**Kick-off memo: four-head ceiling spot bar**

Many kitchens and hallways have one ceiling outlet and several places that need light. Our retail customers want a ceiling fitting with four LED spotlights along a bar, each aimed by hand. It must give warm to cool white and colours, set from a phone over Wi-Fi. The existing wall switch only supplies power.

**Numbers**
- 20,000 a year, at a factory cost of no more than $40, packed.
- At least 1,400 lm of white light from 120 V, 60 Hz.
- No more than 1 m long and 230 mm below the ceiling, with the heads in any position. No more than 2 kg.
- Each head turns through at least 315 degrees and tilts from straight down through at least 80. It moves with 10 N or less at its rim, without tools, and doesn't sag afterwards.
- Nothing that the user touches passes 70 °C in a 25 °C room.

**Mounting**
- Standard ceiling boxes with #8-32 screws at 70 or 89 mm centres. The ceiling hole may be 105 mm across, and the box up to 6 mm back from the ceiling's face.
- Boxes point in any direction, but the bar must line up with the room.
- One person fits it with ordinary hand tools. The wire splices go in the box.
- It carries four times its own weight, and a 50 N downward pull on any head, without permanent bending.

**Other**
- Dry indoor use, to UL 1598.
- A brushed nickel look.

We are a metal lamp maker. Our moulds and casting dies open in one straight line; there is no money for side cores. Assembly is by hand at benches.

---

**From the ceiling down**

I start with the space that the heads sweep. The front edge of a head runs on a radius of 96 mm about its tilt centre. Two neighbours that face each other need 192 mm, and the 1 m limit allows a pitch of (1000 - 192) / 3 = 269 mm. I take 230 mm. That leaves 38 mm between facing heads and makes the whole 882 mm long with the outer heads swung out.

The electronics need a home. A 24 V, 30 W converter module measures 33.6 x 57.6 x 22.5 mm. Inside the bar it would need a tube of about 42 mm, which adds 0.53 kg of steel over a 14 mm tube and uses up the margin under 2 kg. So the driver goes in the canopy, and only 24 V runs to the moving heads. The canopy's depth then follows: floor 0.8, squeezed heat pad 3, converter 22.5, board 1.6, play, ribs and roof 3.7, room for supply leads 9.9, and two mounting plates of 2.5 each, 46.5 mm in all. It is drawn from 0.8 mm steel, 130 mm across. The antenna stands outside, because the steel would screen it. With room of only 4.9 mm, two supply leads that cross under the crossbar would have 0.3 mm to spare, which tightening takes up, and a pinched 120 V lead can start a fire. The 9.9 mm leaves them 5.3 mm to spare; their slack still goes into the box.

The bar is 14 x 1 mm steel tube, 762 mm long. One central post would be the cheapest support, but a 50 N pull at the outer head's rim, 381 mm out (a raised head swings down first), puts 19 Nm on its hollow M10 nipple: about 430 MPa, in mild steel that yields at 235. Two posts 82 mm apart share it as push and pull, and their nuts clear the 64 mm wide driver case. The tube itself sees 50 x 333 / 124 = 134 MPa beside the post.

**One bar, any box**

A single bracket would fix the bar's direction by the box's ears. A round plate with curved slots would allow turning but cover the box, where the splices go. I use two narrow plates. A strap takes the box screws flush in countersunk slots; a crossbar turns beneath it and is locked from below by one countersunk M6 screw. The crossbar carries two M5 studs. The canopy goes up over them and two cap nuts hold it.

A backing plate spares the thin canopy floor. It takes the posts' nuts, and its two feet bear on the ceiling outside the hole. With the toes 63 mm from the centre, the 50 N pull becomes 50 x (381 + 63) / 63, plus 15 N of weight: about 370 N on the studs. The strap, held at 89 mm centres, then sees 185 x 44.5 / 28.2 = 290 MPa at its nut hole. That calls for S355 steel at 2.5 mm; 2 mm would reach 455 MPa.

If the box is set back, the 120 mm crossbar stops on the ceiling while the 102 mm strap rises into the hole. The studs still reach 3.5 mm into the cap nuts, against 6 mm with a flush box.

**One spring for two motions**

A head must stay put without a thumbscrew. I estimate 130 g with its centre of mass 55 mm out, which is 0.07 Nm when level. I want several times that as friction, because grease and wear will take some. A hinge pin with two 8 mm friction washers needs about 440 N of clamping for 0.4 Nm, and a second spring for the turn. A ball in a cone gets there with less.

So the tilt joint is an 11 mm brass ball in a 60 degree cone inside a 14 mm barrel. A 1.8 mm wire spring, compressed 3 mm at 63 N/mm, presses on it with about 190 N. The cone doubles that to 380 N. With a friction coefficient of 0.15, the grip is 0.15 x (380 x 4.3 + 190 x 5) = 0.39 Nm. The spring's other end pushes on a hollow screw in the stem and so pulls the swivel cap onto that screw's flange, which holds the turn. Flats on the ball's neck run in a slot in the barrel, whose ends stop the tilt at straight down and level.

The wires must not wind up. A stop pin fixed in the stem would need a thin land between the groove's ends to pass 315 degrees. I let the pin slide 50 degrees in its own seat: a 300 degree groove then gives 350 degrees of turn.

All this is hollow for six loose 28 AWG cores, 2.6 mm as a bundle. In the head, the lead is tied to the LED board ahead of its solder pads.

**Light and heat in the head**

Each head has a warm and a cool string at 120 mA, so four heads take 4 x 0.24 x 24 = 23 W. I estimate 1,660 lm through the diffuser. All five colours together would draw 1.56 A from a 1.25 A converter, so the circuit, not yet in the model, must dim them together and hold their sum to the whites' 0.96 A.

About 4 W per head becomes heat. A soft pad carries it from the board into a drawn aluminium cup, and three metal arms take some of it on. With roughly 14,600 mm² of surface at 10 W/m²K, the cup runs some 27 K above the room. A plastic cup would be cheaper but would shut the heat in.

**Making 80,000 heads a year**

The cost limit decides the yoke. A turned hub with three joined arms means 320,000 pieces a year and their joints. One zinc die casting replaces them, and the bell shape of its arms lets the core draw straight out. Barrels are turned from free-cutting steel; swivel caps, knuckles and collars from brass. The hollow screws are cold-headed, thread-rolled and drilled.

The canopy and cup are drawn and then pierced, so the holes stay true. The flat plates are stamped and zinc plated. The driver case is flame-retardant polycarbonate, the reflector white polycarbonate and the diffuser opal polypropylene, all on straight-opening moulds. The diffuser's tool has an outer ring that draws back first along the same line, so the skirt can stretch off its shallow snap bead. Posts and stems are brazed to the bar before nickel plating; the cups are anodised to match. Standard screws and nuts, spacers, sleeves, converter and antenna are bought.

**Order of assembly**

Braze and plate the bar. Fit pins, swivel caps and hollow screws to the stems. Nut the posts through canopy and backing plate, then fit heat pad, tray, board, cover and bushings. Draw the tested harness down the posts and out of the stems. Swivels and lamps are built on the bench, slipped over their leads and screwed on with thread locker. Then the lead is tied and soldered and the diffuser snapped on. The end caps close the bar.

**What holds and what doesn't**

- Length 882 mm of 1,000, drop 109.5 + 95.8 = 205 mm of 230, mass 1.57 kg of 2: met.
- Turn 350 degrees against 315, tilt 90 against 80: met.
- Aiming force: about 4 to 5 N to tilt a level head, 7 N to turn one that hangs straight down. Holding is about five times the level head's moment. Both are estimates, to be tested.
- Light: 1,660 lm estimated with both whites on, to be tested. Warm or cool alone gives about half; the buyer must be asked whether that will do.
- Colours and phone control: open. The strings' currents are set and the antenna is there, but the LED and Wi-Fi circuits and their software must still be designed, and tried behind a wall switch.
- Touch temperature: about 52 °C at cup and canopy by estimate, to be tested.
- Box centres, any direction, 105 mm hole: met. The slots take 70 to 89 mm, the crossbar turns fully and the feet span 126 mm.
- 6 mm set-back: screw and studs reach, but to be tested. Beyond 2.5 mm the crossbar is drawn against the ceiling instead of the strap, and a hard turn of its screw would bend it. Three steel spacer rings for the screw, 0.5, 1 and 2 mm thick, are packed with the light. Stacked to the next half millimetre up, they fill that gap of up to 6 - 2.5 = 3.5 mm, so the crossbar is clamped to the strap through them. Their 10 mm bore clears the screw head's cone, which is 8.4 mm across where it rises past the crossbar.
- Hand tools, splices in the box: met, with a screwdriver and a 4 mm hexagon key.
- One person: to be tested. With nothing to hold it up while its leads are joined, the light could fall, so a removable hook of 2 mm steel wire, packed with it, hangs it from the crossbar meanwhile. The hook's two turned-up ends catch in holes in the backing plate's legs, and the eye in its middle goes over a stud, where a cap nut holds it.
- Four times the weight, 62 N: met by sum, about 50 MPa in the strap against 355, provided the cap nuts' pull is limited as below.
- 50 N on a head: up to 290 MPa against 355, by hand sum; to be tested. That leaves out the cap nuts' own pull, which bends the strap at 2 x 355 x 28.2 / 44.5 = 450 N. A tightening torque must be set, or the strap made thicker.
- UL 1598: to be tested.
- Brushed nickel look: met on canopy, bar and cups by plating and matched anodising; the small turned pieces are plain nickel, not brushed. They need brushing too, unless the buyer agrees to plain.
- $40: not costed, which must be done before release, packing included. The cast yoke, the single spring and the headed screws serve it.

Some weak spots stay open. The wireway is only 3.0 mm at the ball's slit and 2.5 in the gland ring, so a sheathed cable won't pass. The cores bend tightly at full tilt, and their flexing life is untested; if they break early, they need finer strands. The converter's pad is squeezed 1 mm; if every size fell at its short limit, it would lose touch, so the limits must be added up and the pad thickened to suit. The diffuser's catch is a 0.5 mm sloped bead, meant for a light disc and no more; its hold must be tried warm, and the bead deepened if it slips.

The wire hook and the spacer rings are packed loose, so the model that follows, which shows the light fitted to a flush box, leaves them out. The light mustn't be sold without them.

design.py (build123d, millimetres) builds the pieces and their assembly, and ends with product, the parts list, where each made piece names the folder of its shop programs. Its other words: bodies: what moves as one, the first standing still; joins: how the copies of a body hold; joints: a tree, each at 0 in the pose drawn; stops: copies that meet at the end of a range; followers: pushed along until they touch; springs: their two ends; cables: drawn only; order: each copy with the way it comes from, and how far; show: about six seconds of the product at work; stands: false if it is held, hung or bolted down; mounted: what a wall, door or bench holds; pushed: stays until it is moved on; in_place: wound, tied or threaded where it sits; yearly: how many are made in a year; spec: the ratings, loads, sizes and flows of such a product. Part 1 of 2:

FILE: design.py
"""Four-head LED spot bar for the ceiling. Each head pans and tilts on a sprung ball swivel."""
from math import cos, radians, sin, sqrt, tan

from build123d import *


# Bar; drops and rises count from its axis
BAR_Z, BAR_D, BAR_WALL, BAR_L = 144.7, 14, 1, 762
HEAD_PITCH, POST_PITCH = 230, 82
HEAD_YS = [HEAD_PITCH * (1.5 - i) for i in range(4)]
POST_YS = [POST_PITCH / 2, -POST_PITCH / 2]
AIMS = [(137, 28.5, 111), (202, 29, 104), (297, 31.5, 99), (219, 34, 70)]  # pan, tilt, turn of the yoke on its thread
STUB_L, SADDLE_TIP, EDGE = 13.5, 2.5, 0.2
SADDLE_D = BAR_D + 0.1  # brazing gap
BAR_HOLE = 7.5
END_RIM, END_DOME = 1, 1.8
PLUG_D, PLUG_L, PLUG_LEAD = BAR_D - 2 * BAR_WALL + 0.08, 8, 0.6  # the knurl rises to 0.4 over the raw bore

# Threads
LAMP_D, LAMP_P = 10, 1  # lamp nipple M10 x 1
SHANK_D, BARREL_THREAD, FINE_P = 7, 12, 0.75
RETAINER_D, RETAINER_P = 6, 0.5  # DIN 13 fine thread M6
RELIEF_W, RELIEF_DEPTH, LEAD_IN = 1.5, 2 / 3, 0.6  # the depth in pitches
STUD_D, STUD_P, STUD_HOLE, STUD_L = 5, 0.8, 5.5, 50  # M5 clinch studs
HANGER_D, HANGER_L, HANGER_HEAD, HANGER_HOLE, HANGER_KEY = 6, 12, 13.44, 10, 4  # ISO 10642 M6, flush in the crossbar
CLINCH_D, CLINCH_H, CLINCH_HOLE, CLINCH_SHANK = 11, 4, 8.75, 0.9  # M6 clinch nut
EARTH_CLINCH_D, EARTH_CLINCH_H, EARTH_CLINCH_HOLE = 7.9, 2, 5.4  # M4 clinch nut; it keeps the screw's tip out of the crossbar's way
EARTH_D, EARTH_P, EARTH_HOLE, EARTH_NUT_AF, EARTH_NUT_H = 4, 0.7, 4.3, 7, 3.2  # M4 with ISO 4032 nuts

# Canopy and mounting
CANOPY_D, CANOPY_H, CANOPY_T, CANOPY_R = 130, 46.5, 0.8, 2
STUD_PITCH = 85
STUD_XS = [STUD_PITCH / 2, -STUD_PITCH / 2]
CAP_NUT_D, CAP_NUT_L, CAP_NUT_R = 9.5, 9.5, 0.8
CAP_NUT_TAP, CAP_NUT_DRILL = 7.4, 8.6
NIPPLE_L, NIPPLE_HOLE, POST_BORE = 15.5, 10.3, 6.7
WASHER_D, WASHER_T, LAMP_NUT_AF, LAMP_NUT_H = 14, 0.9, 14, 4
BUSHING_D, BUSHING_H, BUSHING_TAP, BUSHING_BORE = 15, 7, 5, 6
LINER_D, LINER_BORE, LINER_L = 6.8, 6, 24
PLATE_L, PLATE_W, PLATE_T, PLATE_BEND, LEG_W, LEG_GAP, FOOT_SPAN, FOOT_CORNER = 100, 96, 2, 3, 40, 104.5, 126, (10, 2.7)
LEG_H = CANOPY_H - CANOPY_T
HOOK_HOLE, HOOK_DROP = 6, 12  # in each leg, for the wire hook that hangs the light while its leads are joined
STRAP_L, STRAP_W, STRAP_END, STRAP_R, STRAP_T = 102, 36, 18, 7, 2.5
CROSSBAR_L, CROSSBAR_W = 120, 40  # it lies flat on the strap, 9.9 above the driver's roof, so two 2.3 leads can cross freely between them
BOX_PITCHES, BOX_SLOT_W = (70, 89), 5.2  # #8-32 screws of NEMA OS 1 ceiling boxes
BOX_SCREW_D, BOX_SCREW_P, BOX_SCREW_L, BOX_HEAD, BOX_SINK = 4.2, 25.4 / 32, 12.7, 8.4, 82  # ASME B18.6.3 flat head #8-32 x 1/2
STRAP_EARTH, CANOPY_EARTH, EARTH_SCREW_L, EARTH_STUD_L = (0, -20), (-38, 40), 5, 10
LUG_D, LUG_T, EARTH_WASHER_T = 8, 0.8, 0.5
ANTENNA_D, ANTENNA_L, ANTENNA_HOLE, ANTENNA_BARB, ANTENNA_BEARING, ANTENNA_Z = 10, 12, 6, 7.2, 40, 22  # outside the steel
FLOOR_HOLES = [(NIPPLE_HOLE, 0, y) for y in POST_YS] + [(STUD_HOLE, x, 0) for x in STUD_XS]
STRAP_HOLES = [(CLINCH_HOLE, 0, 0), (EARTH_CLINCH_HOLE, *STRAP_EARTH)]
CROSSBAR_HOLES = [(STUD_D, 0, y) for y in STUD_XS]

# Driver; board and cover hang face down, with the mains at -x and the 24 V at +x
CASE_L, CASE_W, CASE_R, CASE_WALL, DRAFT = 78, 64, 3, 1.5, 1
TRAY_H = WASHER_T + LAMP_NUT_H + CASE_WALL  # its ears lie on the lamp nuts
EAR_W, COVER_EAR_T, RIB_T, RIB_L, RIB_H, RIB_PLAY, RIB_PITCH, ROOT_R = 17, 2.5, 1, 2.5, 1.9, 0.3, 20, 0.4
DRIVER_L, DRIVER_W, DRIVER_R, BOARD_T = 73.8, 59.8, 1.5, 1.6
CONVERTER, CONVERTER_X, WINDOW = (33.6, 57.6, 22.5), -3, (35, 58.6)
GAP_PAD, GAP_PAD_SQUEEZED, PAD_WINDOW = (24, 40, 4), 3, (30, 48)  # on the canopy's floor; its squeeze takes up a scatter of 0.75 each way
BOARD_DEPTH = GAP_PAD_SQUEEZED + CONVERTER[2] - PLATE_T - TRAY_H  # from the cover's rim to the parts' side
COVER_H = BOARD_DEPTH + BOARD_T + RIB_PLAY + RIB_H + CASE_WALL
BOARD_SCREWS_AT, BOARD_SCREW_D, BOARD_SCREW_L, BOARD_SCREW_HOLE = [(-33, 26), (25.9, -24.8)], 2.2, 9.5, 2.4  # either side of the pad
BOSSES_AT, BOSS_D, BOSS_BORE, PILOT_D, PILOT_L = [(x, -y) for x, y in BOARD_SCREWS_AT], 5, 3.2, 1.8, 8.5
SOCKET_Y, NOTCH_W = 20.5, 16
MAINS_AT, LEAD_D, CORE_HOLE = [(-29, -20), (-29, -26)], 2.3, 1.45  # line and neutral, 18 AWG
TIE_AT, TIE_W, TIE_T, TIE_HEAD, TIE_PLAY = (-22, -23), 2.5, 1, 4.5, 0.4

# Swivel; the ball's centre is the origin of barrel, seat, knuckle and yoke
SEAM_DROP, PIVOT_DROP, BARREL_TIP, BARREL_R, PAN_GAP = 23.5, 49.5, 6.5, 1, 0.2
BARREL_TOP = PIVOT_DROP - SEAM_DROP
SWIVEL_CAP_H = SEAM_DROP - STUB_L - PAN_GAP
SLOT_W, SLOT_R = 7.2, 2
SLOT_CUTTER = 5
NECK_D, NECK_AF, NECK_L = 8.5, 7, 9.5
BALL_D, BALL_TOP, FLAT_START, SHANK_L, WIRE_BORE, SLIT_W, RAMP_L = 11, 5, 3.4, 9.5, 3.6, 3, 2
BARREL_BORE, BARREL_TAP, SPIGOT_L = BARREL_THREAD - FINE_P, 7.5, 5.5  # its thread is stronger than the spigot's wall
CONE_D, CONE_ANGLE, DRILL_POINT = 10, 60, 140
CONE_APEX = BALL_D / 2 / sin(radians(CONE_ANGLE / 2))
CONE_TOP = CONE_D / 2 / tan(radians(CONE_ANGLE / 2)) - CONE_APEX
BORE_END = CONE_TOP + (BARREL_BORE - CONE_D) / 2 / tan(radians(DRILL_POINT / 2))
JOURNAL_BORE, JOURNAL_D, JOURNAL_END, STEM_BORE = 9, 8.9, SEAM_DROP + SPIGOT_L, 4.2
FLANGE_D, FLANGE_T, RETAINER_AF, RETAINER_HEAD_H, RETAINER_L = 10.8, 0.8, 9, 2.4, 8
RETAINER_BLANK, STEM_MOUTH, STEM_TAP, STEM_DRILL = RETAINER_D - 0.65 * RETAINER_P, 6.4, 8.8, 9.6
PIN_D, PIN_L, PIN_DROP, PIN_R = 2, 6, 7.2, JOURNAL_D / 2
PAN_TRAVEL, PIN_TRAVEL, TILT_TRAVEL, TRACK_R, TRACK_DEPTH = 350, 50, 90, PIN_R + 0.2, PIN_DROP + 0.8
TRACK_START = (360 - PAN_TRAVEL + PIN_TRAVEL) / 2
SEAT_D, SEAT_BORE, SEAT_RIM, SEAT_TOP, SEAT_BOSS_D, SEAT_BOSS_H = 11, 3.2, 4.5, 6.5, 6.5, 2.5
SLEEVE_D, SLEEVE_BORE, SLEEVE_L = 4, 3, 38
THRUST_D, THRUST_BORE, THRUST_T = 10, 5.3, 1
SPRING_D, SPRING_WIRE, SPRING_COILS, SPRING_FREE = 10.6, 1.8, 2.5, 13.6  # 190 N as fitted: 0.4 Nm holds a level head's 0.07
SPRING_L = BARREL_TOP - SPIGOT_L - RETAINER_HEAD_H - THRUST_T - SEAT_TOP

# Head; drops count from the ball's centre
HUB_D, HUB_TOP, HUB_END, HUB_R, FLARE_TOP_D, FLARE_D = 14.6, 12, 22, 0.5, 9.6, 12.5
RECESS_D, RECESS_DEPTH = 9.5, 0.8
ARMS, ARM_TOP, ARM_T, ARM_W, ARM_REACH, ARM_BEND, ARM_R = 3, 13.8, 5.8, 7.3, 31.3, 12, 1
ARM_DROOP, ARM_LEAN = 7, 8.5
ARM_DRAFT = 0.6
HUB_TAP, SCREW_D, SCREW_P, SCREW_L, SCREW_R, SCREW_HOLE = 10.7, 2.5, 0.45, 10, 27.8, 2.9
ARM_TAP, ARM_DRILL = 6.3, 7.7
SPACER_D, SPACER_BORE, SPACER_L, SPACER_HOLE, WAVE_D, WAVE_T = 4, 2.7, 4, 4.4, 6, 0.5
CUP_DROP, CUP_BACK_D, CUP_MOUTH_D, CUP_H, CUP_T, CUP_R = 65.5, 67, 73, 23, 1, 2.2
CUP_SLOPE = (CUP_MOUTH_D - CUP_BACK_D) / 2 / CUP_H
TUBE_D, TUBE_WALL, COLLAR_D, COLLAR_H = 6, 0.8, 11, 3
COLLAR_SOCKET_D, COLLAR_SOCKET, COLLAR_NECK_D, COLLAR_NECK_L, CENTRE_HOLE = 6.2, 5.2, 8, 3, 8.4
GLAND_D, GLAND_BORE, GLAND_L, GLAND_SQUEEZED = 5.5, 2.5, 4, 3.5  # it fills 86 % of its room round the lead
TUBE_BORE = TUBE_D - 2 * TUBE_WALL
SOCKET_DROP = CUP_DROP - COLLAR_H + COLLAR_SOCKET
TUBE_L = SOCKET_DROP - GLAND_SQUEEZED - NECK_L - SHANK_L
PAD_D, PAD_T, PAD_SQUEEZED, LED_BOARD_D, LED_BOARD_T, SOLDER_R = 50, 2, 1.6, 63, 1, 13
ANCHOR_R, ANCHOR_W, ANCHOR_H, PAD_SLOT_W = 9, 3, 2, 3.2  # a tie draws the lead down to this height on a bridge of the LED board
BOARD_FACE = CUP_T + PAD_SQUEEZED + LED_BOARD_T
DIFFUSER_D, DIFFUSER_PROUD, DIFFUSER_R = 70.6, 0.8, 0.6
DIFFUSER_T, SKIRT_BORE, SKIRT_MOUTH, SKIRT_L, BARB, BEAD_W = 1.5, 66.4, 68, 4.5, 0.5, 0.4
REFLECTOR_D, REFLECTOR_BORE, REFLECTOR_WALL, REFLECTOR_FLOOR = 65, 48.6, 1.2, SPACER_L - PAD_SQUEEZED - LED_BOARD_T
LIP_D, LIP_TOP_D, LIP_LEAD, LIP_T = SKIRT_BORE + 2 * BARB, 65.4, 1.2, 1.5
FINGERS, FINGER_W, FINGER_L, FINGER_GAP = 4, 6, 12, 1.6
REFLECTOR_H = CUP_H + DIFFUSER_PROUD - DIFFUSER_T - BOARD_FACE
HARNESS_D = 2.6  # six loose FEP cores of 28 AWG, 0.6 across, in limp glass braid
STRING_MA = {"WARM": 120, "COOL": 120, "RED": 50, "GREEN": 50, "BLUE": 50}  # in each head; the whites take 23 W of the converter's 30

CUT = Mode.SUBTRACT
ON_BASE = (Align.CENTER, Align.CENTER, Align.MIN)


def rod(d, z0, z1, mode=Mode.ADD):
    with Locations((0, 0, min(z0, z1))):
        Cylinder(d / 2, abs(z1 - z0), align=ON_BASE, mode=mode)


def cone(d0, z0, d1, z1, mode=Mode.ADD):
    with Locations((0, 0, z0)):
        Cone(d0 / 2, d1 / 2, z1 - z0, align=ON_BASE, mode=mode)


def rim(piece, d, z):
    """The round edge of diameter d at height z."""
    return [e for e in piece.edges().filter_by(GeomType.CIRCLE) if abs(e.radius - d / 2) + abs(e.arc_center.Z - z) < 0.01]


def male_thread(piece, d, pitch, shoulder, tip):
    """A threaded end with its relief and lead-in."""
    rod(d - 2 * RELIEF_DEPTH * pitch, shoulder, tip)
    rod(d, shoulder + (RELIEF_W if tip > shoulder else -RELIEF_W), tip)
    chamfer(rim(piece, d, tip), LEAD_IN)


def blind_thread(d, pitch, z, tapped, drilled):
    """A tapped hole that rises from z and ends in the drill's point."""
    rod(d, z, z + tapped, CUT)
    rod(d - pitch, z, z + drilled, CUT)
    cone(d - pitch, z + drilled, 0, z + drilled + 0.3 * (d - pitch), CUT)


def sink_depth(d, hole, angle=90):
    return (d - hole) / 2 / tan(radians(angle / 2))


def make_bar():
    with BuildPart() as bar:
        with BuildSketch(Plane.XZ):
            Circle(BAR_D / 2)
            Circle(BAR_D / 2 - BAR_WALL, mode=CUT)
        extrude(amount=BAR_L / 2, both=True)
        with Locations([(0, y) for y in POST_YS]):
            rod(POST_BORE, 0, BAR_D, CUT)
        with Locations([(0, y) for y in HEAD_YS]):
            rod(BAR_HOLE, 0, -BAR_D, CUT)
    return bar.part


def make_end_cap():
    with BuildPart() as cap:
        with BuildSketch(Plane.XZ):
            with BuildLine():
                edge = Polyline((0, END_RIM + END_DOME), (0, 0), (BAR_D / 2, 0), (BAR_D / 2, END_RIM))
                TangentArc(edge @ 0, edge @ 1, tangent=(1, 0))
            make_face()
        revolve()
        rod(PLUG_D, 0, -PLUG_L)
        chamfer(rim(cap, PLUG_D, -PLUG_L), PLUG_LEAD)
        fillet(rim(cap, BAR_D, END_RIM), END_RIM / 2)
    return cap.part


def make_post():
    with BuildPart() as post:
        rod(BAR_D, SADDLE_TIP, STUB_L)
        rod(LAMP_D, STUB_L, STUB_L + NIPPLE_L)
        chamfer(rim(post, BAR_D, STUB_L), EDGE)
        chamfer(rim(post, LAMP_D, STUB_L + NIPPLE_L), LEAD_IN)
        Hole(POST_BORE / 2)
        Cylinder(SADDLE_D / 2, 2 * BAR_D, rotation=(90, 0, 0), mode=CUT)
    return post.part


def make_stem():
    """The swivel cap turns on its journal, in whose side the stop pin lies half sunk, with room to be pushed along."""
    with BuildPart() as stem:
        rod(BAR_D, -STUB_L, -SADDLE_TIP)
        rod(JOURNAL_D, -JOURNAL_END, -STUB_L)
        chamfer(rim(stem, BAR_D, -STUB_L) + rim(stem, JOURNAL_D, -JOURNAL_END), EDGE)
        blind_thread(RETAINER_D, RETAINER_P, -JOURNAL_END, STEM_TAP, STEM_DRILL)
        rod(STEM_MOUTH, -JOURNAL_END, RELIEF_W - JOURNAL_END, CUT)
        Hole(STEM_BORE / 2)
        Cylinder(SADDLE_D / 2, 2 * BAR_D, rotation=(90, 0, 0), mode=CUT)
        with BuildSketch(Plane.XZ.rotated((0, 0, -PIN_TRAVEL / 2))), Locations((PIN_R, PIN_L / 2 - STUB_L - PIN_DROP)):
            SlotCenterToCenter(PIN_L, PIN_D, rotation=90)
        revolve(revolution_arc=PIN_TRAVEL, mode=CUT)
        with PolarLocations(PIN_R, 2, -PIN_TRAVEL / 2, PIN_TRAVEL, endpoint=True), Locations((0, 0, -STUB_L - PIN_DROP)):
            rod(PIN_D, 0, PIN_L, CUT)
            with Locations((0, 0, 0), (0, 0, PIN_L)):
                Sphere(PIN_D / 2, mode=CUT)
    return stem.part


def make_retainer():
    """Hollow screw for a box spanner: tight against the journal's end, it carries the swivel cap on its flange. Its mouth leads the sleeve in."""
    with BuildPart() as retainer:
        with BuildSketch():
            RegularPolygon(RETAINER_AF / 2, 6, major_radius=False)
        extrude(amount=-RETAINER_HEAD_H)
        rod(FLANGE_D, -FLANGE_T, 0)
        rod(RETAINER_BLANK, 0, RETAINER_P)
        rod(RETAINER_D, RETAINER_P, RETAINER_L)
        chamfer(rim(retainer, RETAINER_D, RETAINER_L), LEAD_IN)
        Hole(STEM_BORE / 2)
        chamfer(rim(retainer, STEM_BORE, -RETAINER_HEAD_H), LEAD_IN)
    return retainer.part


def make_swivel_cap():
    """Closes the barrel. The ends of the track in its bore meet the stop pin along its whole length."""
    with BuildPart() as cap:
        rod(BAR_D, 0, SWIVEL_CAP_H)
        chamfer(cap.edges().filter_by(GeomType.CIRCLE), EDGE)
        male_thread(cap, BARREL_THREAD, FINE_P, 0, -SPIGOT_L)
        Hole(JOURNAL_BORE / 2)
        chamfer(rim(cap, JOURNAL_BORE, -SPIGOT_L), EDGE)
        with BuildSketch(Plane.XY.offset(SWIVEL_CAP_H)):
            with BuildLine(mode=Mode.PRIVATE):
                track = CenterArc((0, 0), TRACK_R, TRACK_START, 360 - 2 * TRACK_START)
            SlotArc(track, PIN_D)
        extrude(amount=-TRACK_DEPTH, mode=CUT)
    return cap.part


def make_barrel():
    """The ball lies in its cone. The slot's back and top stop the neck at plumb and level."""
    with BuildPart() as barrel:
        rod(BAR_D, -BARREL_TIP, BARREL_TOP)
        fillet(rim(barrel, BAR_D, -BARREL_TIP), BARREL_R)
        chamfer(rim(barrel, BAR_D, BARREL_TOP), EDGE)
        rod(BARREL_BORE, BORE_END, BARREL_TOP, CUT)
        cone(CONE_D, CONE_TOP, BARREL_BORE, BORE_END, CUT)
        cone(0, -CONE_APEX, CONE_D, CONE_TOP, CUT)
        rod(BARREL_THREAD, BARREL_TOP - BARREL_TAP, BARREL_TOP, CUT)
        with BuildPart(mode=CUT) as slot:
            with BuildSketch(Plane.XY.offset(NECK_D / 2)), Locations((BAR_D - NECK_D / 2, 0)):
                RectangleRounded(2 * BAR_D, SLOT_W, SLOT_CUTTER / 2)
            extrude(amount=-BAR_D)
            fillet(slot.edges().group_by(Axis.Z)[-1], SLOT_R)
    return barrel.part


def make_knuckle():
    """Bored ball. The flats on its neck run in the slot; the slit leads the wires down a round ramp into the bore."""
    with BuildPart() as knuckle:
        Sphere(BALL_D / 2)
        split(bisect_by=Plane.XY.offset(BALL_TOP), keep=Keep.BOTTOM)
        rod(NECK_D, -NECK_L, 0)
        with Locations((0, 0, -FLAT_START)), GridLocations(0, NECK_AF + BALL_D, 1, 2):
            Box(BALL_D, BALL_D, NECK_L, align=(Align.CENTER, Align.CENTER, Align.MAX), mode=CUT)
        male_thread(knuckle, SHANK_D, FINE_P, -NECK_L, -NECK_L - SHANK_L)
        Hole(WIRE_BORE / 2)
        with BuildSketch(Plane.XY.offset(-FLAT_START)), Locations((RAMP_L, 0)):
            Circle(SLIT_W / 2)
        extrude(amount=sqrt(2) * RAMP_L, dir=(-1, 0, -1), mode=CUT)
        with BuildSketch(Plane.XZ):
            Polygon((0, -FLAT_START - RAMP_L), (RAMP_L, -FLAT_START), (BALL_D, -FLAT_START), (BALL_D, BALL_D), (0, BALL_D), align=None)
        extrude(amount=SLIT_W / 2, both=True, mode=CUT)
    return knuckle.part


def make_ball_seat():
    with BuildPart() as seat:
        rod(SEAT_D, SEAT_RIM, SEAT_TOP)
        rod(SEAT_BOSS_D, SEAT_TOP, SEAT_TOP + SEAT_BOSS_H)
        Sphere(BALL_D / 2, mode=CUT)
        Hole(SEAT_BORE / 2)
        rod(STEM_BORE, SEAT_TOP, SEAT_TOP + SEAT_BOSS_H, CUT)
    return seat.part


def make_spring():
    return ring(SPRING_D, SPRING_D - 2 * SPRING_WIRE, SPRING_L)


def bell(inset):
    """Half the bell shape that the arms follow, inset from their outer face."""
    droop, lean = radians(ARM_DROOP), radians(ARM_LEAN)
    top, foot = -ARM_TOP - inset / cos(droop), ARM_REACH - inset / cos(lean)
    knee = (foot - (CUP_DROP + top) * tan(lean)) / (1 - tan(droop) * tan(lean))
    with BuildSketch() as shape:
        Polygon((0, -CUP_DROP), (foot, -CUP_DROP), (knee, top - knee * tan(droop)), (0, top), align=None)
        fillet(shape.vertices().sort_by(Axis.Y)[-2], ARM_BEND - inset)
    return shape.sketch

def yoke_casting():
    """Hub and arms; both narrow downward from the parting, which follows the arms' outer edges."""
    with BuildPart() as arm:
        with BuildSketch(Plane.XZ):
            add(bell(0))
            add(bell(ARM_T), mode=CUT)
        extrude(amount=ARM_W, both=True)
        for side in (1, -1):
            flank = Plane((0, side * ARM_W / 2, -ARM_TOP), z_dir=(0, side, -tan(radians(ARM_DRAFT))))
            split(bisect_by=flank, keep=Keep.BOTTOM)
        ends = arm.faces().sort_by(Axis.X)[0].edges() + arm.faces().sort_by(Axis.Z)[0].edges()
        flanks = arm.faces().sort_by(Axis.Y)
        fillet([edge for edge in flanks[0].edges() + flanks[-1].edges() if edge not in ends], ARM_R)
    parting = -ARM_TOP - ARM_R - HUB_D / 2 * tan(radians(ARM_DROOP))
    hub_end_d = HUB_D - 2 * (HUB_END + parting) * tan(radians(DRAFT))
    with BuildPart() as yoke:
        cone(hub_end_d, -HUB_END, HUB_D, parting)
        rod(HUB_D, parting, -HUB_TOP)
        fillet(rim(yoke, HUB_D, -HUB_TOP) + rim(yoke, hub_end_d, -HUB_END), HUB_R)
        cone(FLARE_D, -HUB_TOP, FLARE_TOP_D, -NECK_L)
        with PolarLocations(0, ARMS):
            add(arm.part)
        fillet(yoke.edges(Select.NEW), HUB_R)
        rod(RECESS_D, -HUB_END, RECESS_DEPTH - HUB_END, CUT)
    return yoke.part

def make_yoke():
    with BuildPart() as yoke:
        add(yoke_casting())
        Hole((SHANK_D - FINE_P) / 2)
        rod(SHANK_D, -NECK_L - HUB_TAP, -NECK_L, CUT)
        with PolarLocations(SCREW_R, ARMS):
            blind_thread(SCREW_D, SCREW_P, -CUP_DROP, ARM_TAP, ARM_DRILL)
    return yoke.part


def make_wire_tube():
    return ring(TUBE_D, TUBE_BORE, TUBE_L)


def make_tube_collar():
    """In its socket the wire tube squeezes the gland ring, which centres the lead and takes up the tube's sawn length."""
    with BuildPart() as collar:
        rod(COLLAR_D, 0, COLLAR_H)
        chamfer(rim(collar, COLLAR_D, COLLAR_H), 2 * EDGE)
        rod(COLLAR_NECK_D, -COLLAR_NECK_L, 0)
        rod(COLLAR_SOCKET_D, COLLAR_H - COLLAR_SOCKET, COLLAR_H, CUT)
        Hole(WIRE_BORE / 2)
        chamfer(rim(collar, WIRE_BORE, -COLLAR_NECK_L), 2 * EDGE)
    return collar.part


def pot(d, floor, top, slope, radius):
    """One face of a drawn shell, as a solid: d across at the floor, with a round bottom edge."""
    with BuildPart() as body:
        with BuildSketch(Plane.XZ) as half:
            Polygon((0, floor), (d / 2, floor), (d / 2 + (top - floor) * slope, top), (0, top), align=None)
            fillet(half.vertices().group_by(Axis.Y)[0].sort_by(Axis.X)[-1], radius)
        revolve()
    return body.part


def cup_faces(top=CUP_H):
    inside_d = CUP_BACK_D + 2 * CUP_T * (CUP_SLOPE - sqrt(1 + CUP_SLOPE**2))
    return pot(CUP_BACK_D, 0, top, CUP_SLOPE, CUP_R), pot(inside_d, CUP_T, top, CUP_SLOPE, CUP_R - CUP_T)


def head_holes(centre, screws):
    Hole(centre / 2)
    with PolarLocations(SCREW_R, ARMS):
        Hole(screws / 2)


def make_cup():
    outside, inside = cup_faces()
    with BuildPart() as cup:
        add(outside)
        add(inside, mode=CUT)
        head_holes(CENTRE_HOLE, SCREW_HOLE)
    return cup.part


def make_thermal_pad():
    """The lead's tie lies in its slot."""
    with BuildPart() as pad:
        rod(PAD_D, 0, PAD_T)
        Hole(CENTRE_HOLE / 2)
        with BuildSketch(), Locations((-ANCHOR_R, 0)):
            SlotCenterToCenter(ANCHOR_W, PAD_SLOT_W, rotation=90)
        extrude(amount=PAD_T, mode=CUT)
    return pad.part


def make_led_board():
    """A tie through its two slots anchors the lead ahead of the solder pads, against pull, push and twist."""
    with BuildPart() as board:
        rod(LED_BOARD_D, 0, LED_BOARD_T)
        head_holes(CENTRE_HOLE, SPACER_HOLE)
        with BuildSketch(), Locations((-ANCHOR_R, 0)), GridLocations(0, ANCHOR_W + TIE_T + TIE_PLAY, 1, 2):
            SlotCenterToCenter(TIE_W, TIE_T + TIE_PLAY)
        extrude(amount=LED_BOARD_T, mode=CUT)
    return board.part


def make_reflector():
    """White liner. Its floor presses the LED board onto the pad; the lips of its fingers centre the diffuser and carry it."""
    slope, crest = tan(radians(DRAFT)), REFLECTOR_H - LIP_LEAD
    with BuildPart() as reflector:
        rod(LIP_D, REFLECTOR_H - LIP_T - 2 * BARB, crest)
        chamfer(rim(reflector, LIP_D, REFLECTOR_H - LIP_T - 2 * BARB), 2 * BARB)
        cone(LIP_D, crest, LIP_TOP_D, REFLECTOR_H)
        with BuildSketch(), PolarLocations(LIP_D / 2, FINGERS, 180 / FINGERS):
            Rectangle(FINGER_W, FINGER_W)
        extrude(amount=REFLECTOR_H, mode=Mode.INTERSECT)
        add(pot(REFLECTOR_D, 0, crest, slope, REFLECTOR_WALL))
        cone(REFLECTOR_D + 2 * crest * slope, crest, LIP_TOP_D, REFLECTOR_H)
        add(pot(REFLECTOR_D - 2 * REFLECTOR_WALL, REFLECTOR_FLOOR, REFLECTOR_H, slope, REFLECTOR_WALL / 3), mode=CUT)
        with BuildSketch(Plane.XY.offset(REFLECTOR_H)), PolarLocations(LIP_D / 2, FINGERS, 180 / FINGERS), GridLocations(0, FINGER_W + FINGER_GAP, 1, 2):
            Rectangle(2 * FINGER_W, FINGER_GAP)
        extrude(amount=-FINGER_L, taper=DRAFT, mode=CUT)
        head_holes(REFLECTOR_BORE, SPACER_HOLE)
    return reflector.part


def make_diffuser():
    """The ramp in its skirt presses the reflector's lips in until they snap behind its bead, any way round; a suction cup pulls it off."""
    groove = LIP_D + EDGE
    with BuildPart() as diffuser:
        cone(DIFFUSER_D - 2 * (SKIRT_L + DIFFUSER_T) * CUP_SLOPE, -SKIRT_L, DIFFUSER_D, DIFFUSER_T)
        fillet(rim(diffuser, DIFFUSER_D, DIFFUSER_T), DIFFUSER_R)
        with BuildSketch(Plane.XZ) as room:
            Polygon((0, 0), (0, -SKIRT_L), (SKIRT_MOUTH / 2, -SKIRT_L), (SKIRT_BORE / 2, -LIP_T - BARB - BEAD_W), (SKIRT_BORE / 2, -LIP_T - BARB),
                    (groove / 2, EDGE / 2 - LIP_T), (groove / 2, 0), align=None)
            fillet(room.vertices().group_by(Axis.Y)[-1].sort_by(Axis.X)[-1], ROOT_R)
        revolve(mode=CUT)
    return diffuser.part


def canopy_faces(top=CANOPY_H):
    return pot(CANOPY_D, 0, top, 0, CANOPY_R), pot(CANOPY_D - 2 * CANOPY_T, CANOPY_T, top, 0, CANOPY_R - CANOPY_T)


def pierce(holes):
    for d, x, y in holes:
        with Locations((x, y)):
            Hole(d / 2)


ANTENNA = Rot(0, 0, ANTENNA_BEARING) * Pos(CANOPY_D / 2, 0, ANTENNA_Z) * Rot(0, 90, 0)


def make_canopy():
    outside, inside = canopy_faces()
    with BuildPart() as canopy:
        add(outside)
        add(inside, mode=CUT)
        pierce(FLOOR_HOLES)
        with Locations(ANTENNA):
            Hole(ANTENNA_HOLE / 2, depth=ANTENNA_HOLE)
    return canopy.part


def make_backing_plate():
    """Spares the canopy's thin floor; the converter's pad stands in its window. Its feet bear on the ceiling, level with the rim, outside the box's hole."""
    half = [(LEG_GAP / 2 + PLATE_T / 2, PLATE_T / 2), (LEG_GAP / 2 + PLATE_T / 2, LEG_H - PLATE_T / 2), (FOOT_SPAN / 2, LEG_H - PLATE_T / 2)]
    with BuildPart() as plate:
        with BuildSketch(Plane.YZ):
            with BuildLine():
                FilletPolyline(*[(-y, z) for y, z in reversed(half)], *half, radius=PLATE_BEND + PLATE_T / 2)
            trace(line_width=PLATE_T)
        extrude(amount=LEG_W / 2, both=True)
        for end in (0, -1):
            toe = plate.faces().sort_by(Axis.Y)[end]
            chamfer(toe.edges().filter_by(Axis.Z), *FOOT_CORNER, reference=toe)
        with BuildSketch() as web:
            Rectangle(PLATE_L, PLATE_W)
            chamfer(web.vertices(), (PLATE_L - LEG_W) / 2)
        extrude(amount=PLATE_T)
        with BuildSketch(), Locations((CONVERTER_X, 0)):
            RectangleRounded(*PAD_WINDOW, CASE_R)
        extrude(amount=PLATE_T, mode=CUT)
        pierce(FLOOR_HOLES)
        with Locations((0, 0, LEG_H - HOOK_DROP)):
            Cylinder(HOOK_HOLE / 2, FOOT_SPAN, rotation=(90, 0, 0), mode=CUT)
    return plate.part


def make_cap_nut():
    with BuildPart() as nut:
        rod(CAP_NUT_D, 0, CAP_NUT_L)
        fillet(rim(nut, CAP_NUT_D, CAP_NUT_L), CAP_NUT_R)
        chamfer(rim(nut, CAP_NUT_D, 0), 2 * EDGE)
        rod(STUD_D, 0, CAP_NUT_TAP, CUT)
        rod(STUD_D - STUD_P, 0, CAP_NUT_DRILL, CUT)
    return nut.part


def strap_corners(length, width):
    return [(side * x, side * y) for side in (1, -1) for x, y in ((STRAP_END / 2, -length / 2), (width / 2, 0), (STRAP_END / 2, length / 2))]


def strap_blank(length, width):
    with BuildSketch() as outline:
        Polygon(*strap_corners(length, width), align=None)
        fillet(outline.vertices(), STRAP_R)
    extrude(outline.sketch, amount=STRAP_T)


def make_strap():
    """Goes across the ceiling box, which stays open for the splices. Its slots are countersunk, so the crossbar turns over the screws."""
    with BuildPart() as strap:
        strap_blank(STRAP_L, STRAP_W)
        for width, depth, taper in ((BOX_SLOT_W, STRAP_T, 0), (BOX_HEAD, sink_depth(BOX_HEAD, BOX_SLOT_W, BOX_SINK), BOX_SINK / 2)):
            with BuildSketch(), GridLocations(0, sum(BOX_PITCHES) / 2, 1, 2):
                SlotCenterToCenter((BOX_PITCHES[1] - BOX_PITCHES[0]) / 2, width, rotation=90)
            extrude(amount=depth, taper=taper, mode=CUT)
        pierce(STRAP_HOLES)
    return strap.part


def make_crossbar():
    """Carries the studs. It is turned to line the bar up with the room; the hanger, tightened from below, clamps it to the strap.
    Where the box is set back, its ends bear on the ceiling and keep the studs within the cap nuts' reach."""
    with BuildPart() as crossbar:
        strap_blank(CROSSBAR_L, CROSSBAR_W)
        pierce([(HANGER_HOLE, 0, 0), *CROSSBAR_HOLES])
        cone(HANGER_HEAD, 0, HANGER_HOLE, sink_depth(HANGER_HEAD, HANGER_HOLE), CUT)
    return crossbar.part


def case_half(height, ear):
    """A shell that hangs from its rim at z = 0, with an ear for each nipple."""
    with BuildPart() as half:
        with BuildSketch():
            RectangleRounded(CASE_L, CASE_W, CASE_R)
        extrude(amount=-height, taper=DRAFT)
        fillet(half.edges().group_by(Axis.Z)[0], 1.5 * CASE_WALL)
        with BuildSketch():
            SlotCenterToCenter(POST_PITCH, EAR_W, rotation=90)
            with Locations([(0, y) for y in POST_YS]):
                Circle(NIPPLE_HOLE / 2, mode=CUT)
        extrude(amount=-ear)
        fillet(half.edges().filter_by(Axis.X).filter_by_position(Axis.Z, -ear - 0.01, -ear + 0.01), ROOT_R)
        with BuildPart(mode=CUT) as room:
            with BuildSketch():
                RectangleRounded(CASE_L - 2 * CASE_WALL, CASE_W - 2 * CASE_WALL, CASE_R - CASE_WALL)
            extrude(amount=CASE_WALL - height, taper=DRAFT)
            fillet(room.edges().group_by(Axis.Z)[0], CASE_WALL / 2)
    return half.part


def boss_bores():
    with BuildPart() as bores:
        with BuildSketch(Plane.XY.offset(-TRAY_H)), Locations(BOSSES_AT):
            Circle(BOSS_BORE / 2)
        extrude(amount=TRAY_H + BOARD_DEPTH - PILOT_L, taper=DRAFT)
    return bores.part


def make_driver_tray():
    """The board is screwed to its two bosses; the converter reaches through its window to the pad."""
    with BuildPart() as tray:
        add(case_half(TRAY_H, CASE_WALL))
        with BuildSketch(Plane.XY.offset(BOARD_DEPTH)), Locations(BOSSES_AT):
            Circle(BOSS_D / 2)
        extrude(amount=CASE_WALL - TRAY_H - BOARD_DEPTH, taper=-DRAFT)
        fillet(tray.edges(Select.LAST).filter_by(GeomType.CIRCLE).group_by(Axis.Z)[0], ROOT_R)
        add(boss_bores(), mode=CUT)
        with BuildSketch(Plane.XY.offset(BOARD_DEPTH)), Locations(BOSSES_AT):
            Circle(PILOT_D / 2)
        extrude(amount=-PILOT_L, taper=DRAFT / 2, mode=CUT)
        with BuildSketch(), Locations((CONVERTER_X, 0)):
            RectangleRounded(*WINDOW, CASE_WALL)
        extrude(amount=-TRAY_H, mode=CUT)
    return tray.part


def make_converter_pad():
    with BuildPart() as pad:
        Box(*GAP_PAD, align=ON_BASE)
        fillet(pad.edges().filter_by(Axis.Z), CASE_R)
    return pad.part


def make_driver_board():
    with BuildPart() as board:
        with BuildSketch():
            RectangleRounded(DRIVER_L, DRIVER_W, DRIVER_R)
            with Locations(MAINS_AT):
                Circle(CORE_HOLE / 2, mode=CUT)
            with Locations(BOARD_SCREWS_AT):
                Circle(BOARD_SCREW_HOLE / 2, mode=CUT)
        extrude(amount=BOARD_T)
    return board.part


def plug_notch():
    with BuildPart() as notch:
        with BuildSketch(), Locations((CASE_L / 2, SOCKET_Y)):
            Rectangle(4 * CASE_WALL, NOTCH_W)
        extrude(amount=-BOARD_DEPTH, taper=DRAFT)
    return notch.part


def make_driver_cover():
    """Its ribs stand just clear of the board and back it up against a knock. The mains leads are tied to the roof; the heads' leads slip out of the ears' slits."""
    with BuildPart() as cover:
        add(case_half(COVER_H, COVER_EAR_T))
        with BuildSketch(Plane.XY.offset(-BOARD_DEPTH - BOARD_T - RIB_PLAY)), GridLocations(RIB_PITCH, CASE_W - 2 * CASE_WALL - RIB_L, 3, 2):
            Rectangle(RIB_T, RIB_L)
        extrude(amount=-RIB_H, taper=-DRAFT / 2)
        add(plug_notch(), mode=CUT)
        with BuildSketch():
            with Locations(MAINS_AT):
                Circle((LEAD_D + TIE_PLAY) / 2)
            with Locations(TIE_AT), GridLocations(0, 2 * LEAD_D + TIE_T + TIE_PLAY, 1, 2):
                Rectangle(TIE_W + TIE_PLAY, TIE_T + TIE_PLAY)
            with GridLocations(0, POST_PITCH + EAR_W, 1, 2):
                Rectangle(BUSHING_BORE, EAR_W)
        extrude(amount=-COVER_H, mode=CUT)
    return cover.part


# Bought parts

def ring(d, bore, height):
    with BuildPart() as piece:
        rod(d, 0, height)
        Hole(bore / 2)
    return piece.part


def hex_nut(d, af, height):
    with BuildPart() as nut:
        with BuildSketch():
            RegularPolygon(af / 2, 6, major_radius=False)
            Circle(d / 2, mode=CUT)
        extrude(amount=height)
    return nut.part


def pan_screw(d, length, head_h):
    with BuildPart() as screw:
        rod(2 * d, 0, head_h)
        fillet(rim(screw, 2 * d, head_h), head_h / 2)
        rod(d, -length, 0)
        with Locations((0, 0, head_h)), PolarLocations(0, 2, angular_range=180):
            Box(d, d / 4, head_h, mode=CUT)
    return screw.part


def sunk_screw(d, length, head, angle, drive):
    with BuildPart() as screw:
        cone(d, -sink_depth(head, d, angle), head, 0)
        rod(d, -length, 0)
        extrude(drive, amount=-d / 3, mode=CUT)
    return screw.part


def make_stud(d, length):
    with BuildPart() as stud:
        rod(d, 0, length)
    return stud.part


def clinch_nut(d, body, height, shank):
    with BuildPart() as nut:
        rod(body, 0, height)
        rod(shank, -CLINCH_SHANK, 0)
        Hole(d / 2)
    return nut.part


def make_converter():
    with BuildPart() as converter:
        Box(*CONVERTER, align=ON_BASE)
        fillet(converter.edges().filter_by(Axis.Z), CASE_WALL)
    return converter.part


def make_antenna():
    with BuildPart() as antenna:
        rod(ANTENNA_D, 0, ANTENNA_L)
        fillet(rim(antenna, ANTENNA_D, ANTENNA_L), ANTENNA_D / 3)
        rod(ANTENNA_HOLE, -CANOPY_T - EDGE, 0)
        cone(ANTENNA_HOLE - 1, -ANTENNA_HOLE, ANTENNA_BARB, -CANOPY_T - EDGE)
    return antenna.part


def make_stop_pin():
    with BuildPart() as pin:
        rod(PIN_D, 0, PIN_L)
        chamfer(pin.edges().filter_by(GeomType.CIRCLE), EDGE)
    return pin.part


def make_earth_stud():
    with BuildPart() as stud:
        rod(5.5, 0, LUG_T)
        rod(EARTH_D, LUG_T, LUG_T + EARTH_STUD_L)
    return stud.part


def make_earth_lug():
    with BuildPart() as lug:
        rod(LUG_D, 0, LUG_T)
        with Locations((-6, 0)):
            Box(12, 3.6, LUG_T, align=ON_BASE)
        with Locations((-10, 0, 2)):
            Cylinder(1.9, 6, rotation=(0, 90, 0))
        Hole(EARTH_HOLE / 2)
    return lug.part


def make_bushing():
    with BuildPart() as bushing:
        rod(BUSHING_D, 0, BUSHING_H)
        rod(LAMP_D, 0, BUSHING_TAP, CUT)
        Hole(BUSHING_BORE / 2)
        fillet(bushing.edges().group_by(Axis.Z)[-1], 1)
    return bushing.part


def make_wire_connector():
    with BuildPart() as connector:
        cone(11.5, 0, 7, 21)
        cone(8.5, 0, 5, 6, CUT)
    return connector.part


def cable_tie(width, height, wall, head_at):
    """Drawn round a bundle and the wall that it lies on."""
    with BuildPart() as tie:
        with BuildSketch(Plane.YZ), Locations((0, (height - wall) / 2)):
            RectangleRounded(width + 2 * TIE_T, height + wall + 2 * TIE_T, TIE_T)
            Rectangle(width, height + wall, mode=CUT)
        extrude(amount=TIE_W / 2, both=True)
        with Locations(head_at):
            Box(TIE_HEAD, TIE_HEAD, 3.6, align=ON_BASE)
    return tie.part


# Places
FLOOR_Z = BAR_Z + STUB_L + CANOPY_T
PLATE_Z = FLOOR_Z + PLATE_T
RIM_Z = PLATE_Z + TRAY_H
CEILING_Z = FLOOR_Z + LEG_H
STRAP_Z = CEILING_Z - STRAP_T
CROSSBAR_Z = STRAP_Z - STRAP_T
FLIP = Rot(180, 0, 0)
COVER, DRIVER = Pos(0, 0, RIM_Z) * FLIP, Pos(0, 0, RIM_Z + BOARD_DEPTH + BOARD_T) * FLIP
AERIAL = Pos(0, 0, BAR_Z + STUB_L) * ANTENNA
CONNECTORS = [Pos(x, y, CEILING_Z + 7) * Rot(0, 0, turn) * Rot(0, 90, 0)  # line, neutral and earth, in the ceiling box
              for x, y, turn in ((-8, 17, 0), (-8, 30, 0), (-26, 8, -90))]
STEMS = [Pos(0, y, BAR_Z) for y in HEAD_YS]
BARRELS = [stem * Pos(0, 0, -PIVOT_DROP) * Rot(0, 0, aim[0]) for stem, aim in zip(STEMS, AIMS)]
KNUCKLES = [barrel * Rot(0, -aim[1], 0) for barrel, aim in zip(BARRELS, AIMS)]
YOKES = [knuckle * Rot(0, 0, aim[2]) for knuckle, aim in zip(KNUCKLES, AIMS)]
CUPS = [yoke * Pos(0, 0, -CUP_DROP) * FLIP for yoke in YOKES]
NIPPLES = [Pos(0, y, 0) for y in POST_YS]
STUDS = [Pos(x, 0, 0) for x in STUD_XS]

STRAP_LUG = Pos(*STRAP_EARTH, CEILING_Z + EARTH_CLINCH_H) * Rot(0, 0, -60)
CANOPY_LUG = Pos(*CANOPY_EARTH, FLOOR_Z + LUG_T + EARTH_NUT_H) * Rot(0, 0, 50)


def copies(piece, places, z=0):
    return [place * Pos(0, 0, z) * piece for place in places]


if __name__ == "__main__":
    earth_nut = hex_nut(EARTH_D, EARTH_NUT_AF, EARTH_NUT_H)
    box_screw = sunk_screw(BOX_SCREW_D, BOX_SCREW_L, BOX_HEAD, BOX_SINK, Rectangle(BOX_SCREW_D, 1) + Rectangle(1, BOX_SCREW_D))
    hanger = sunk_screw(HANGER_D, HANGER_L, HANGER_HEAD, 90, RegularPolygon(HANGER_KEY / 2, 6, major_radius=False))
    lead_tie = cable_tie(ANCHOR_W, ANCHOR_H, LED_BOARD_T, (0, 0, ANCHOR_H))
    screw_places = [cup * hole for cup in CUPS for hole in PolarLocations(SCREW_R, ARMS)]
    assembly = Compound(children=[
        Pos(0, 0, STRAP_Z) * make_strap(),  # Strap-1
        Pos(0, 0, CEILING_Z) * clinch_nut(HANGER_D, CLINCH_D, CLINCH_H, CLINCH_HOLE),  # Clinch nut-1
        Pos(*STRAP_EARTH, CEILING_Z) * clinch_nut(EARTH_D, EARTH_CLINCH_D, EARTH_CLINCH_H, EARTH_CLINCH_HOLE),  # Earth clinch nut-1
        *[Pos(0, side * BOX_PITCHES[1] / 2, STRAP_Z) * FLIP * box_screw for side in (1, -1)],  # Box screw
        Pos(0, 0, CROSSBAR_Z) * FLIP * hanger,  # Hanger-1
        Pos(0, 0, CROSSBAR_Z) * Rot(0, 0, 90) * make_crossbar(),  # Crossbar-1
        *copies(make_stud(STUD_D, STUD_L), [stud * FLIP for stud in STUDS], -CROSSBAR_Z - STRAP_T),  # Stud

        Pos(0, 0, BAR_Z + STUB_L) * make_canopy(),  # Canopy-1
        AERIAL * make_antenna(),  # Antenna-1
        Pos(0, 0, FLOOR_Z) * make_backing_plate(),  # Backing plate-1
        *copies(make_cap_nut(), [stud * FLIP for stud in STUDS], -BAR_Z - STUB_L),  # Cap nut
        *copies(make_earth_lug(), [STRAP_LUG, CANOPY_LUG]),  # Earth lug
        *copies(ring(LUG_D, EARTH_HOLE, EARTH_WASHER_T), [STRAP_LUG, CANOPY_LUG], LUG_T),  # Earth washer
        STRAP_LUG * Pos(0, 0, LUG_T + EARTH_WASHER_T) * pan_screw(EARTH_D, EARTH_SCREW_L, 3.1),  # Earth screw-1
        Pos(*CANOPY_EARTH, FLOOR_Z) * make_earth_stud(),  # Earth stud-1
        *[CANOPY_LUG * Pos(0, 0, z) * earth_nut for z in (-EARTH_NUT_H, LUG_T + EARTH_WASHER_T)],  # Earth nut
        *copies(ring(WASHER_D, LAMP_D + 0.5, WASHER_T), NIPPLES, PLATE_Z),  # Toothed washer
        *copies(hex_nut(LAMP_D, LAMP_NUT_AF, LAMP_NUT_H), NIPPLES, PLATE_Z + WASHER_T),  # Lamp nut
        Pos(0, 0, RIM_Z) * make_driver_tray(),  # Driver tray-1
        Pos(CONVERTER_X, 0, FLOOR_Z) * make_converter_pad(),  # Converter pad-1
        DRIVER * Pos(CONVERTER_X, 0, BOARD_T) * make_converter(),  # Converter-1
        DRIVER * make_driver_board(),  # Driver board-1
        *copies(pan_screw(BOARD_SCREW_D, BOARD_SCREW_L, 1.8), [Pos(*at, RIM_Z) for at in BOSSES_AT], BOARD_DEPTH + BOARD_T),  # Board screw
        COVER * make_driver_cover(),  # Driver cover-1
        COVER * Pos(*TIE_AT, -COVER_H) * FLIP * Rot(0, 0, 180) * cable_tie(2 * LEAD_D, LEAD_D, CASE_WALL, (0, LEAD_D + TIE_HEAD / 2)),  # Cable tie-1
        *copies(make_bushing(), NIPPLES, RIM_Z + COVER_EAR_T),  # Bushing
        *copies(make_wire_connector(), CONNECTORS),  # Wire connector
        Pos(0, 0, BAR_Z) * make_bar(),  # Bar-1
        *copies(make_end_cap(), [Pos(0, 0, BAR_Z) * Rot(a, 0, 0) for a in (-90, 90)], BAR_L / 2),  # End cap
        *copies(make_post(), NIPPLES, BAR_Z),  # Post
        *copies(ring(LINER_D, LINER_BORE, LINER_L), NIPPLES, BAR_Z + STUB_L + NIPPLE_L - LINER_L),  # Post sleeve
        *copies(make_stem(), STEMS),  # Stem
        *copies(make_stop_pin(), [stem * Pos(PIN_R, 0, 0) for stem in STEMS], -STUB_L - PIN_DROP),  # Stop pin
        *copies(make_retainer(), STEMS, -JOURNAL_END),  # Retainer
        *copies(make_swivel_cap(), BARRELS, BARREL_TOP),  # Swivel cap
        *copies(make_barrel(), BARRELS),  # Barrel
        *copies(ring(THRUST_D, THRUST_BORE, THRUST_T), BARRELS, SEAT_TOP + SPRING_L),  # Thrust washer
        *copies(make_spring(), BARRELS, SEAT_TOP),  # Spring
        *copies(make_ball_seat(), BARRELS),  # Ball seat
        *copies(ring(SLEEVE_D, SLEEVE_BORE, SLEEVE_L), BARRELS, SEAT_TOP),  # Wire sleeve
        *copies(make_knuckle(), KNUCKLES),  # Knuckle
        *copies(make_yoke(), YOKES),  # Yoke
        *copies(make_wire_tube(), YOKES, -NECK_L - SHANK_L - TUBE_L),  # Wire tube
        *copies(ring(GLAND_D, GLAND_BORE, GLAND_L), YOKES, -SOCKET_DROP),  # Gland ring
        *copies(make_tube_collar(), YOKES, -CUP_DROP),  # Tube collar
        *copies(make_cup(), CUPS),  # Cup
        *copies(make_thermal_pad(), CUPS, CUP_T),  # Thermal pad
        *copies(make_led_board(), CUPS, BOARD_FACE - LED_BOARD_T),  # LED board
        *copies(lead_tie, [cup * Pos(-ANCHOR_R, 0) for cup in CUPS], BOARD_FACE),  # Lead tie
        *copies(make_reflector(), CUPS, BOARD_FACE),  # Reflector
        *copies(ring(SPACER_D, SPACER_BORE, SPACER_L), screw_places, CUP_T),  # Spacer
        *copies(ring(WAVE_D, SPACER_BORE, WAVE_T), screw_places, CUP_T + SPACER_L),  # Spring washer
        *copies(pan_screw(SCREW_D, SCREW_L, 2.1), screw_places, CUP_T + SPACER_L + WAVE_T),  # Yoke screw
        *copies(make_diffuser(), CUPS, BOARD_FACE + REFLECTOR_H),  # Diffuser
    ])


def point(place, x=0, y=0, z=0):
    return list((place * Pos(x, y, z)).position)


def way(place, x=0, y=0, z=0):
    return list((place * Pos(x, y, z)).position - place.position)


def named(piece, *numbers):
    return [f"{piece}-{n}" for n in numbers]


def made(folder, material, finish):
    return {"folder": folder, "material": material, "finish": finish}


def thread(male, d, pitch, z0, z1):
    return {"male": male, "d": d, "pitch": pitch, "from": [0, 0, z0], "to": [0, 0, z1]}


def put(names, side, travel=30):
    return {"put": names, "from": side, "travel": travel}


UP, DOWN, HEADS = [0, 0, 1], [0, 0, -1], (1, 2, 3, 4)
NICKEL, BRIGHT = "brushed nickel", "nickel"
PANNING = ("Swivel cap", "Barrel", "Spring", "Ball seat", "Wire sleeve")
STACK = ("Wire tube", "Gland ring", "Tube collar", "Cup", "Thermal pad")
FIXINGS = ("Spacer", "Spring washer", "Yoke screw")  # they clamp the cup to the arms, metal on metal


def fixings(n, *pieces):
    return [f"{piece}-{ARMS * n - k}" for piece in pieces for k in range(ARMS)]


def joints(n):
    """One spring holds both settings: it wedges the greased ball into the barrel's cone and pulls the cap onto the retainer's flange.
    Near each end of the pan, the cap pushes the stop pin to the end of its seat."""
    (pan, tilt, _), barrel = AIMS[n - 1], BARRELS[n - 1]
    return [
        {"name": f"pan {n}", "type": "hinge", "on": "frame", "moves": f"barrel {n}", "at": point(barrel), "axis": UP,
         "range": [180 - PAN_TRAVEL / 2 - pan, 180 + PAN_TRAVEL / 2 - pan], "holds_by": [f"Swivel cap-{n}", f"Retainer-{n}"]},
        {"name": f"tilt {n}", "type": "hinge", "on": f"barrel {n}", "moves": f"head {n}", "at": point(barrel), "axis": way(barrel, y=-1),
         "range": [-tilt, TILT_TRAVEL - tilt], "holds_by": [f"Barrel-{n}", f"Knuckle-{n}"]},
        {"name": f"stop {n}", "type": "hinge", "on": "frame", "moves": f"pin {n}", "at": point(barrel), "axis": UP,
         "range": [-PIN_TRAVEL / 2, PIN_TRAVEL / 2]}]


def stops(n):
    pairs = [f"Stop pin-{n}", f"Stem-{n}"], [f"Knuckle-{n}", f"Barrel-{n}"], [f"Stop pin-{n}", f"Stem-{n}"]
    return [{"joint": joint["name"], "at": end, "between": pair} for joint, pair in zip(joints(n), pairs) for end in joint["range"]]


def head_steps(n):
    barrel, front = BARRELS[n - 1], way(CUPS[n - 1], z=1)
    plumb = {"at": point(barrel), "axis": way(barrel, y=-1), "angle": -AIMS[n - 1][1]}
    return [
        {"group": f"swivel {n}", "steps": [
            {"put": [f"Barrel-{n}"]}, {**put([f"Knuckle-{n}"], UP, 50), "turn": plumb},
            *[put([f"{piece}-{n}"], UP, 50) for piece in ("Ball seat", "Wire sleeve", "Spring", "Thrust washer")]]},
        {"group": f"board {n}", "steps": [{"put": [f"LED board-{n}"]}, {"put": [f"Lead tie-{n}"], "in_place": "threaded"}]},
        {"group": f"lamp {n}", "steps": [
            {"put": [f"Yoke-{n}"]}, *[put([f"{piece}-{n}"], front, 60) for piece in STACK], put([f"@board {n}"], front, 60),
            put([f"Reflector-{n}"], front, 60), *[put(fixings(n, piece), front, 40) for piece in FIXINGS]]},
        put([f"@swivel {n}"], DOWN, 40), put([f"@lamp {n}"], front), put([f"Diffuser-{n}"], front)]


def harness(n):
    """From the driver's plug, round the case, down the nearer post, along the bar, through the swivel and under the tie to the LED board's pads."""
    y, knuckle, cup = HEAD_YS[n - 1], KNUCKLES[n - 1], CUPS[n - 1]
    side, outer = (1 if y > 0 else -1), (1 if n in (1, 4) else -1)
    x, post, along = outer * HARNESS_D / 2, side * POST_PITCH / 2, [0, side, 0]
    _, plug, z = point(DRIVER, y=SOCKET_Y - side * (2 - outer) * HARNESS_D / 2, z=BOARD_T + 3)
    return {"d": HARNESS_D, "finish": "black plastic", "through": [
        ["frame", [DRIVER_L / 2, plug, z], [1, 0, 0]], ["frame", [CASE_L / 2 + 10 - x, plug + side * 7, z], along],
        ["frame", [CASE_L / 2 + 10 - x, post - side * 14, z], along], ["frame", [CASE_L / 2 - 4, post - side * x, z + 2], [-1, 0, 0]],
        ["frame", [8, post - side * x, z + 2], [-1, 0, 0]], ["frame", [x, post, RIM_Z + BUSHING_H], DOWN], ["frame", [x, post, BAR_Z + 5], DOWN],
        ["frame", [x, post + side * 5, BAR_Z + 2 * outer], along], ["frame", [x, y - side * 5, BAR_Z + 2 * outer], along],
        ["frame", [0, y, BAR_Z - 6], DOWN], [f"barrel {n}", point(BARRELS[n - 1], z=BALL_D / 2), DOWN],
        [f"head {n}", point(knuckle, z=-BALL_D / 2), way(knuckle, z=-1)], [f"head {n}", point(cup, z=CUP_T), way(cup, z=1)],
        *[[f"head {n}", point(cup, -r, 0, BOARD_FACE + HARNESS_D / 2), way(cup, x=-1)] for r in (CENTRE_HOLE / 2, ANCHOR_R)],
        [f"head {n}", point(cup, -SOLDER_R, 0, BOARD_FACE + 0.5), way(cup, x=-1)]]}


def lead(colour, connector, *through):
    through = *through, (point(connector, z=-1), way(connector, z=1)), (point(connector, z=6), way(connector, z=1))
    return {"d": LEAD_D, "finish": f"{colour} plastic", "through": [["frame", list(at), heading] for at, heading in through]}


def supply_lead(colour, pad, connector, side):
    """Up through the cover's roof, under the tie, and up into the box."""
    x, lane, z = point(COVER, TIE_AT[0], TIE_AT[1] + side * LEAD_D / 2, -COVER_H - LEAD_D / 2)
    return lead(colour, connector, (point(DRIVER, *pad), UP), (point(COVER, *pad, -COVER_H), UP),
                *[((x + along, lane, z), [1, 0, 0]) for along in (-TIE_W, TIE_W / 2)], ((x + 6, lane, CEILING_Z), UP))


def earth_lead(lug, *by):
    return lead("green", CONNECTORS[2], (point(lug, -13, 0, 2), way(lug, x=-1)), *by)


product = {
    "name": "Four-head LED spot bar",
    "yearly": 20000,
    "pieces": {
        "Strap": made("strap", "structural steel S355", "zinc steel"),
        "Crossbar": made("crossbar", "structural steel S355", "zinc steel"),
        "Backing plate": made("backing_plate", "structural steel S355", "zinc steel"),
        "Canopy": made("canopy", "steel DC01", NICKEL),
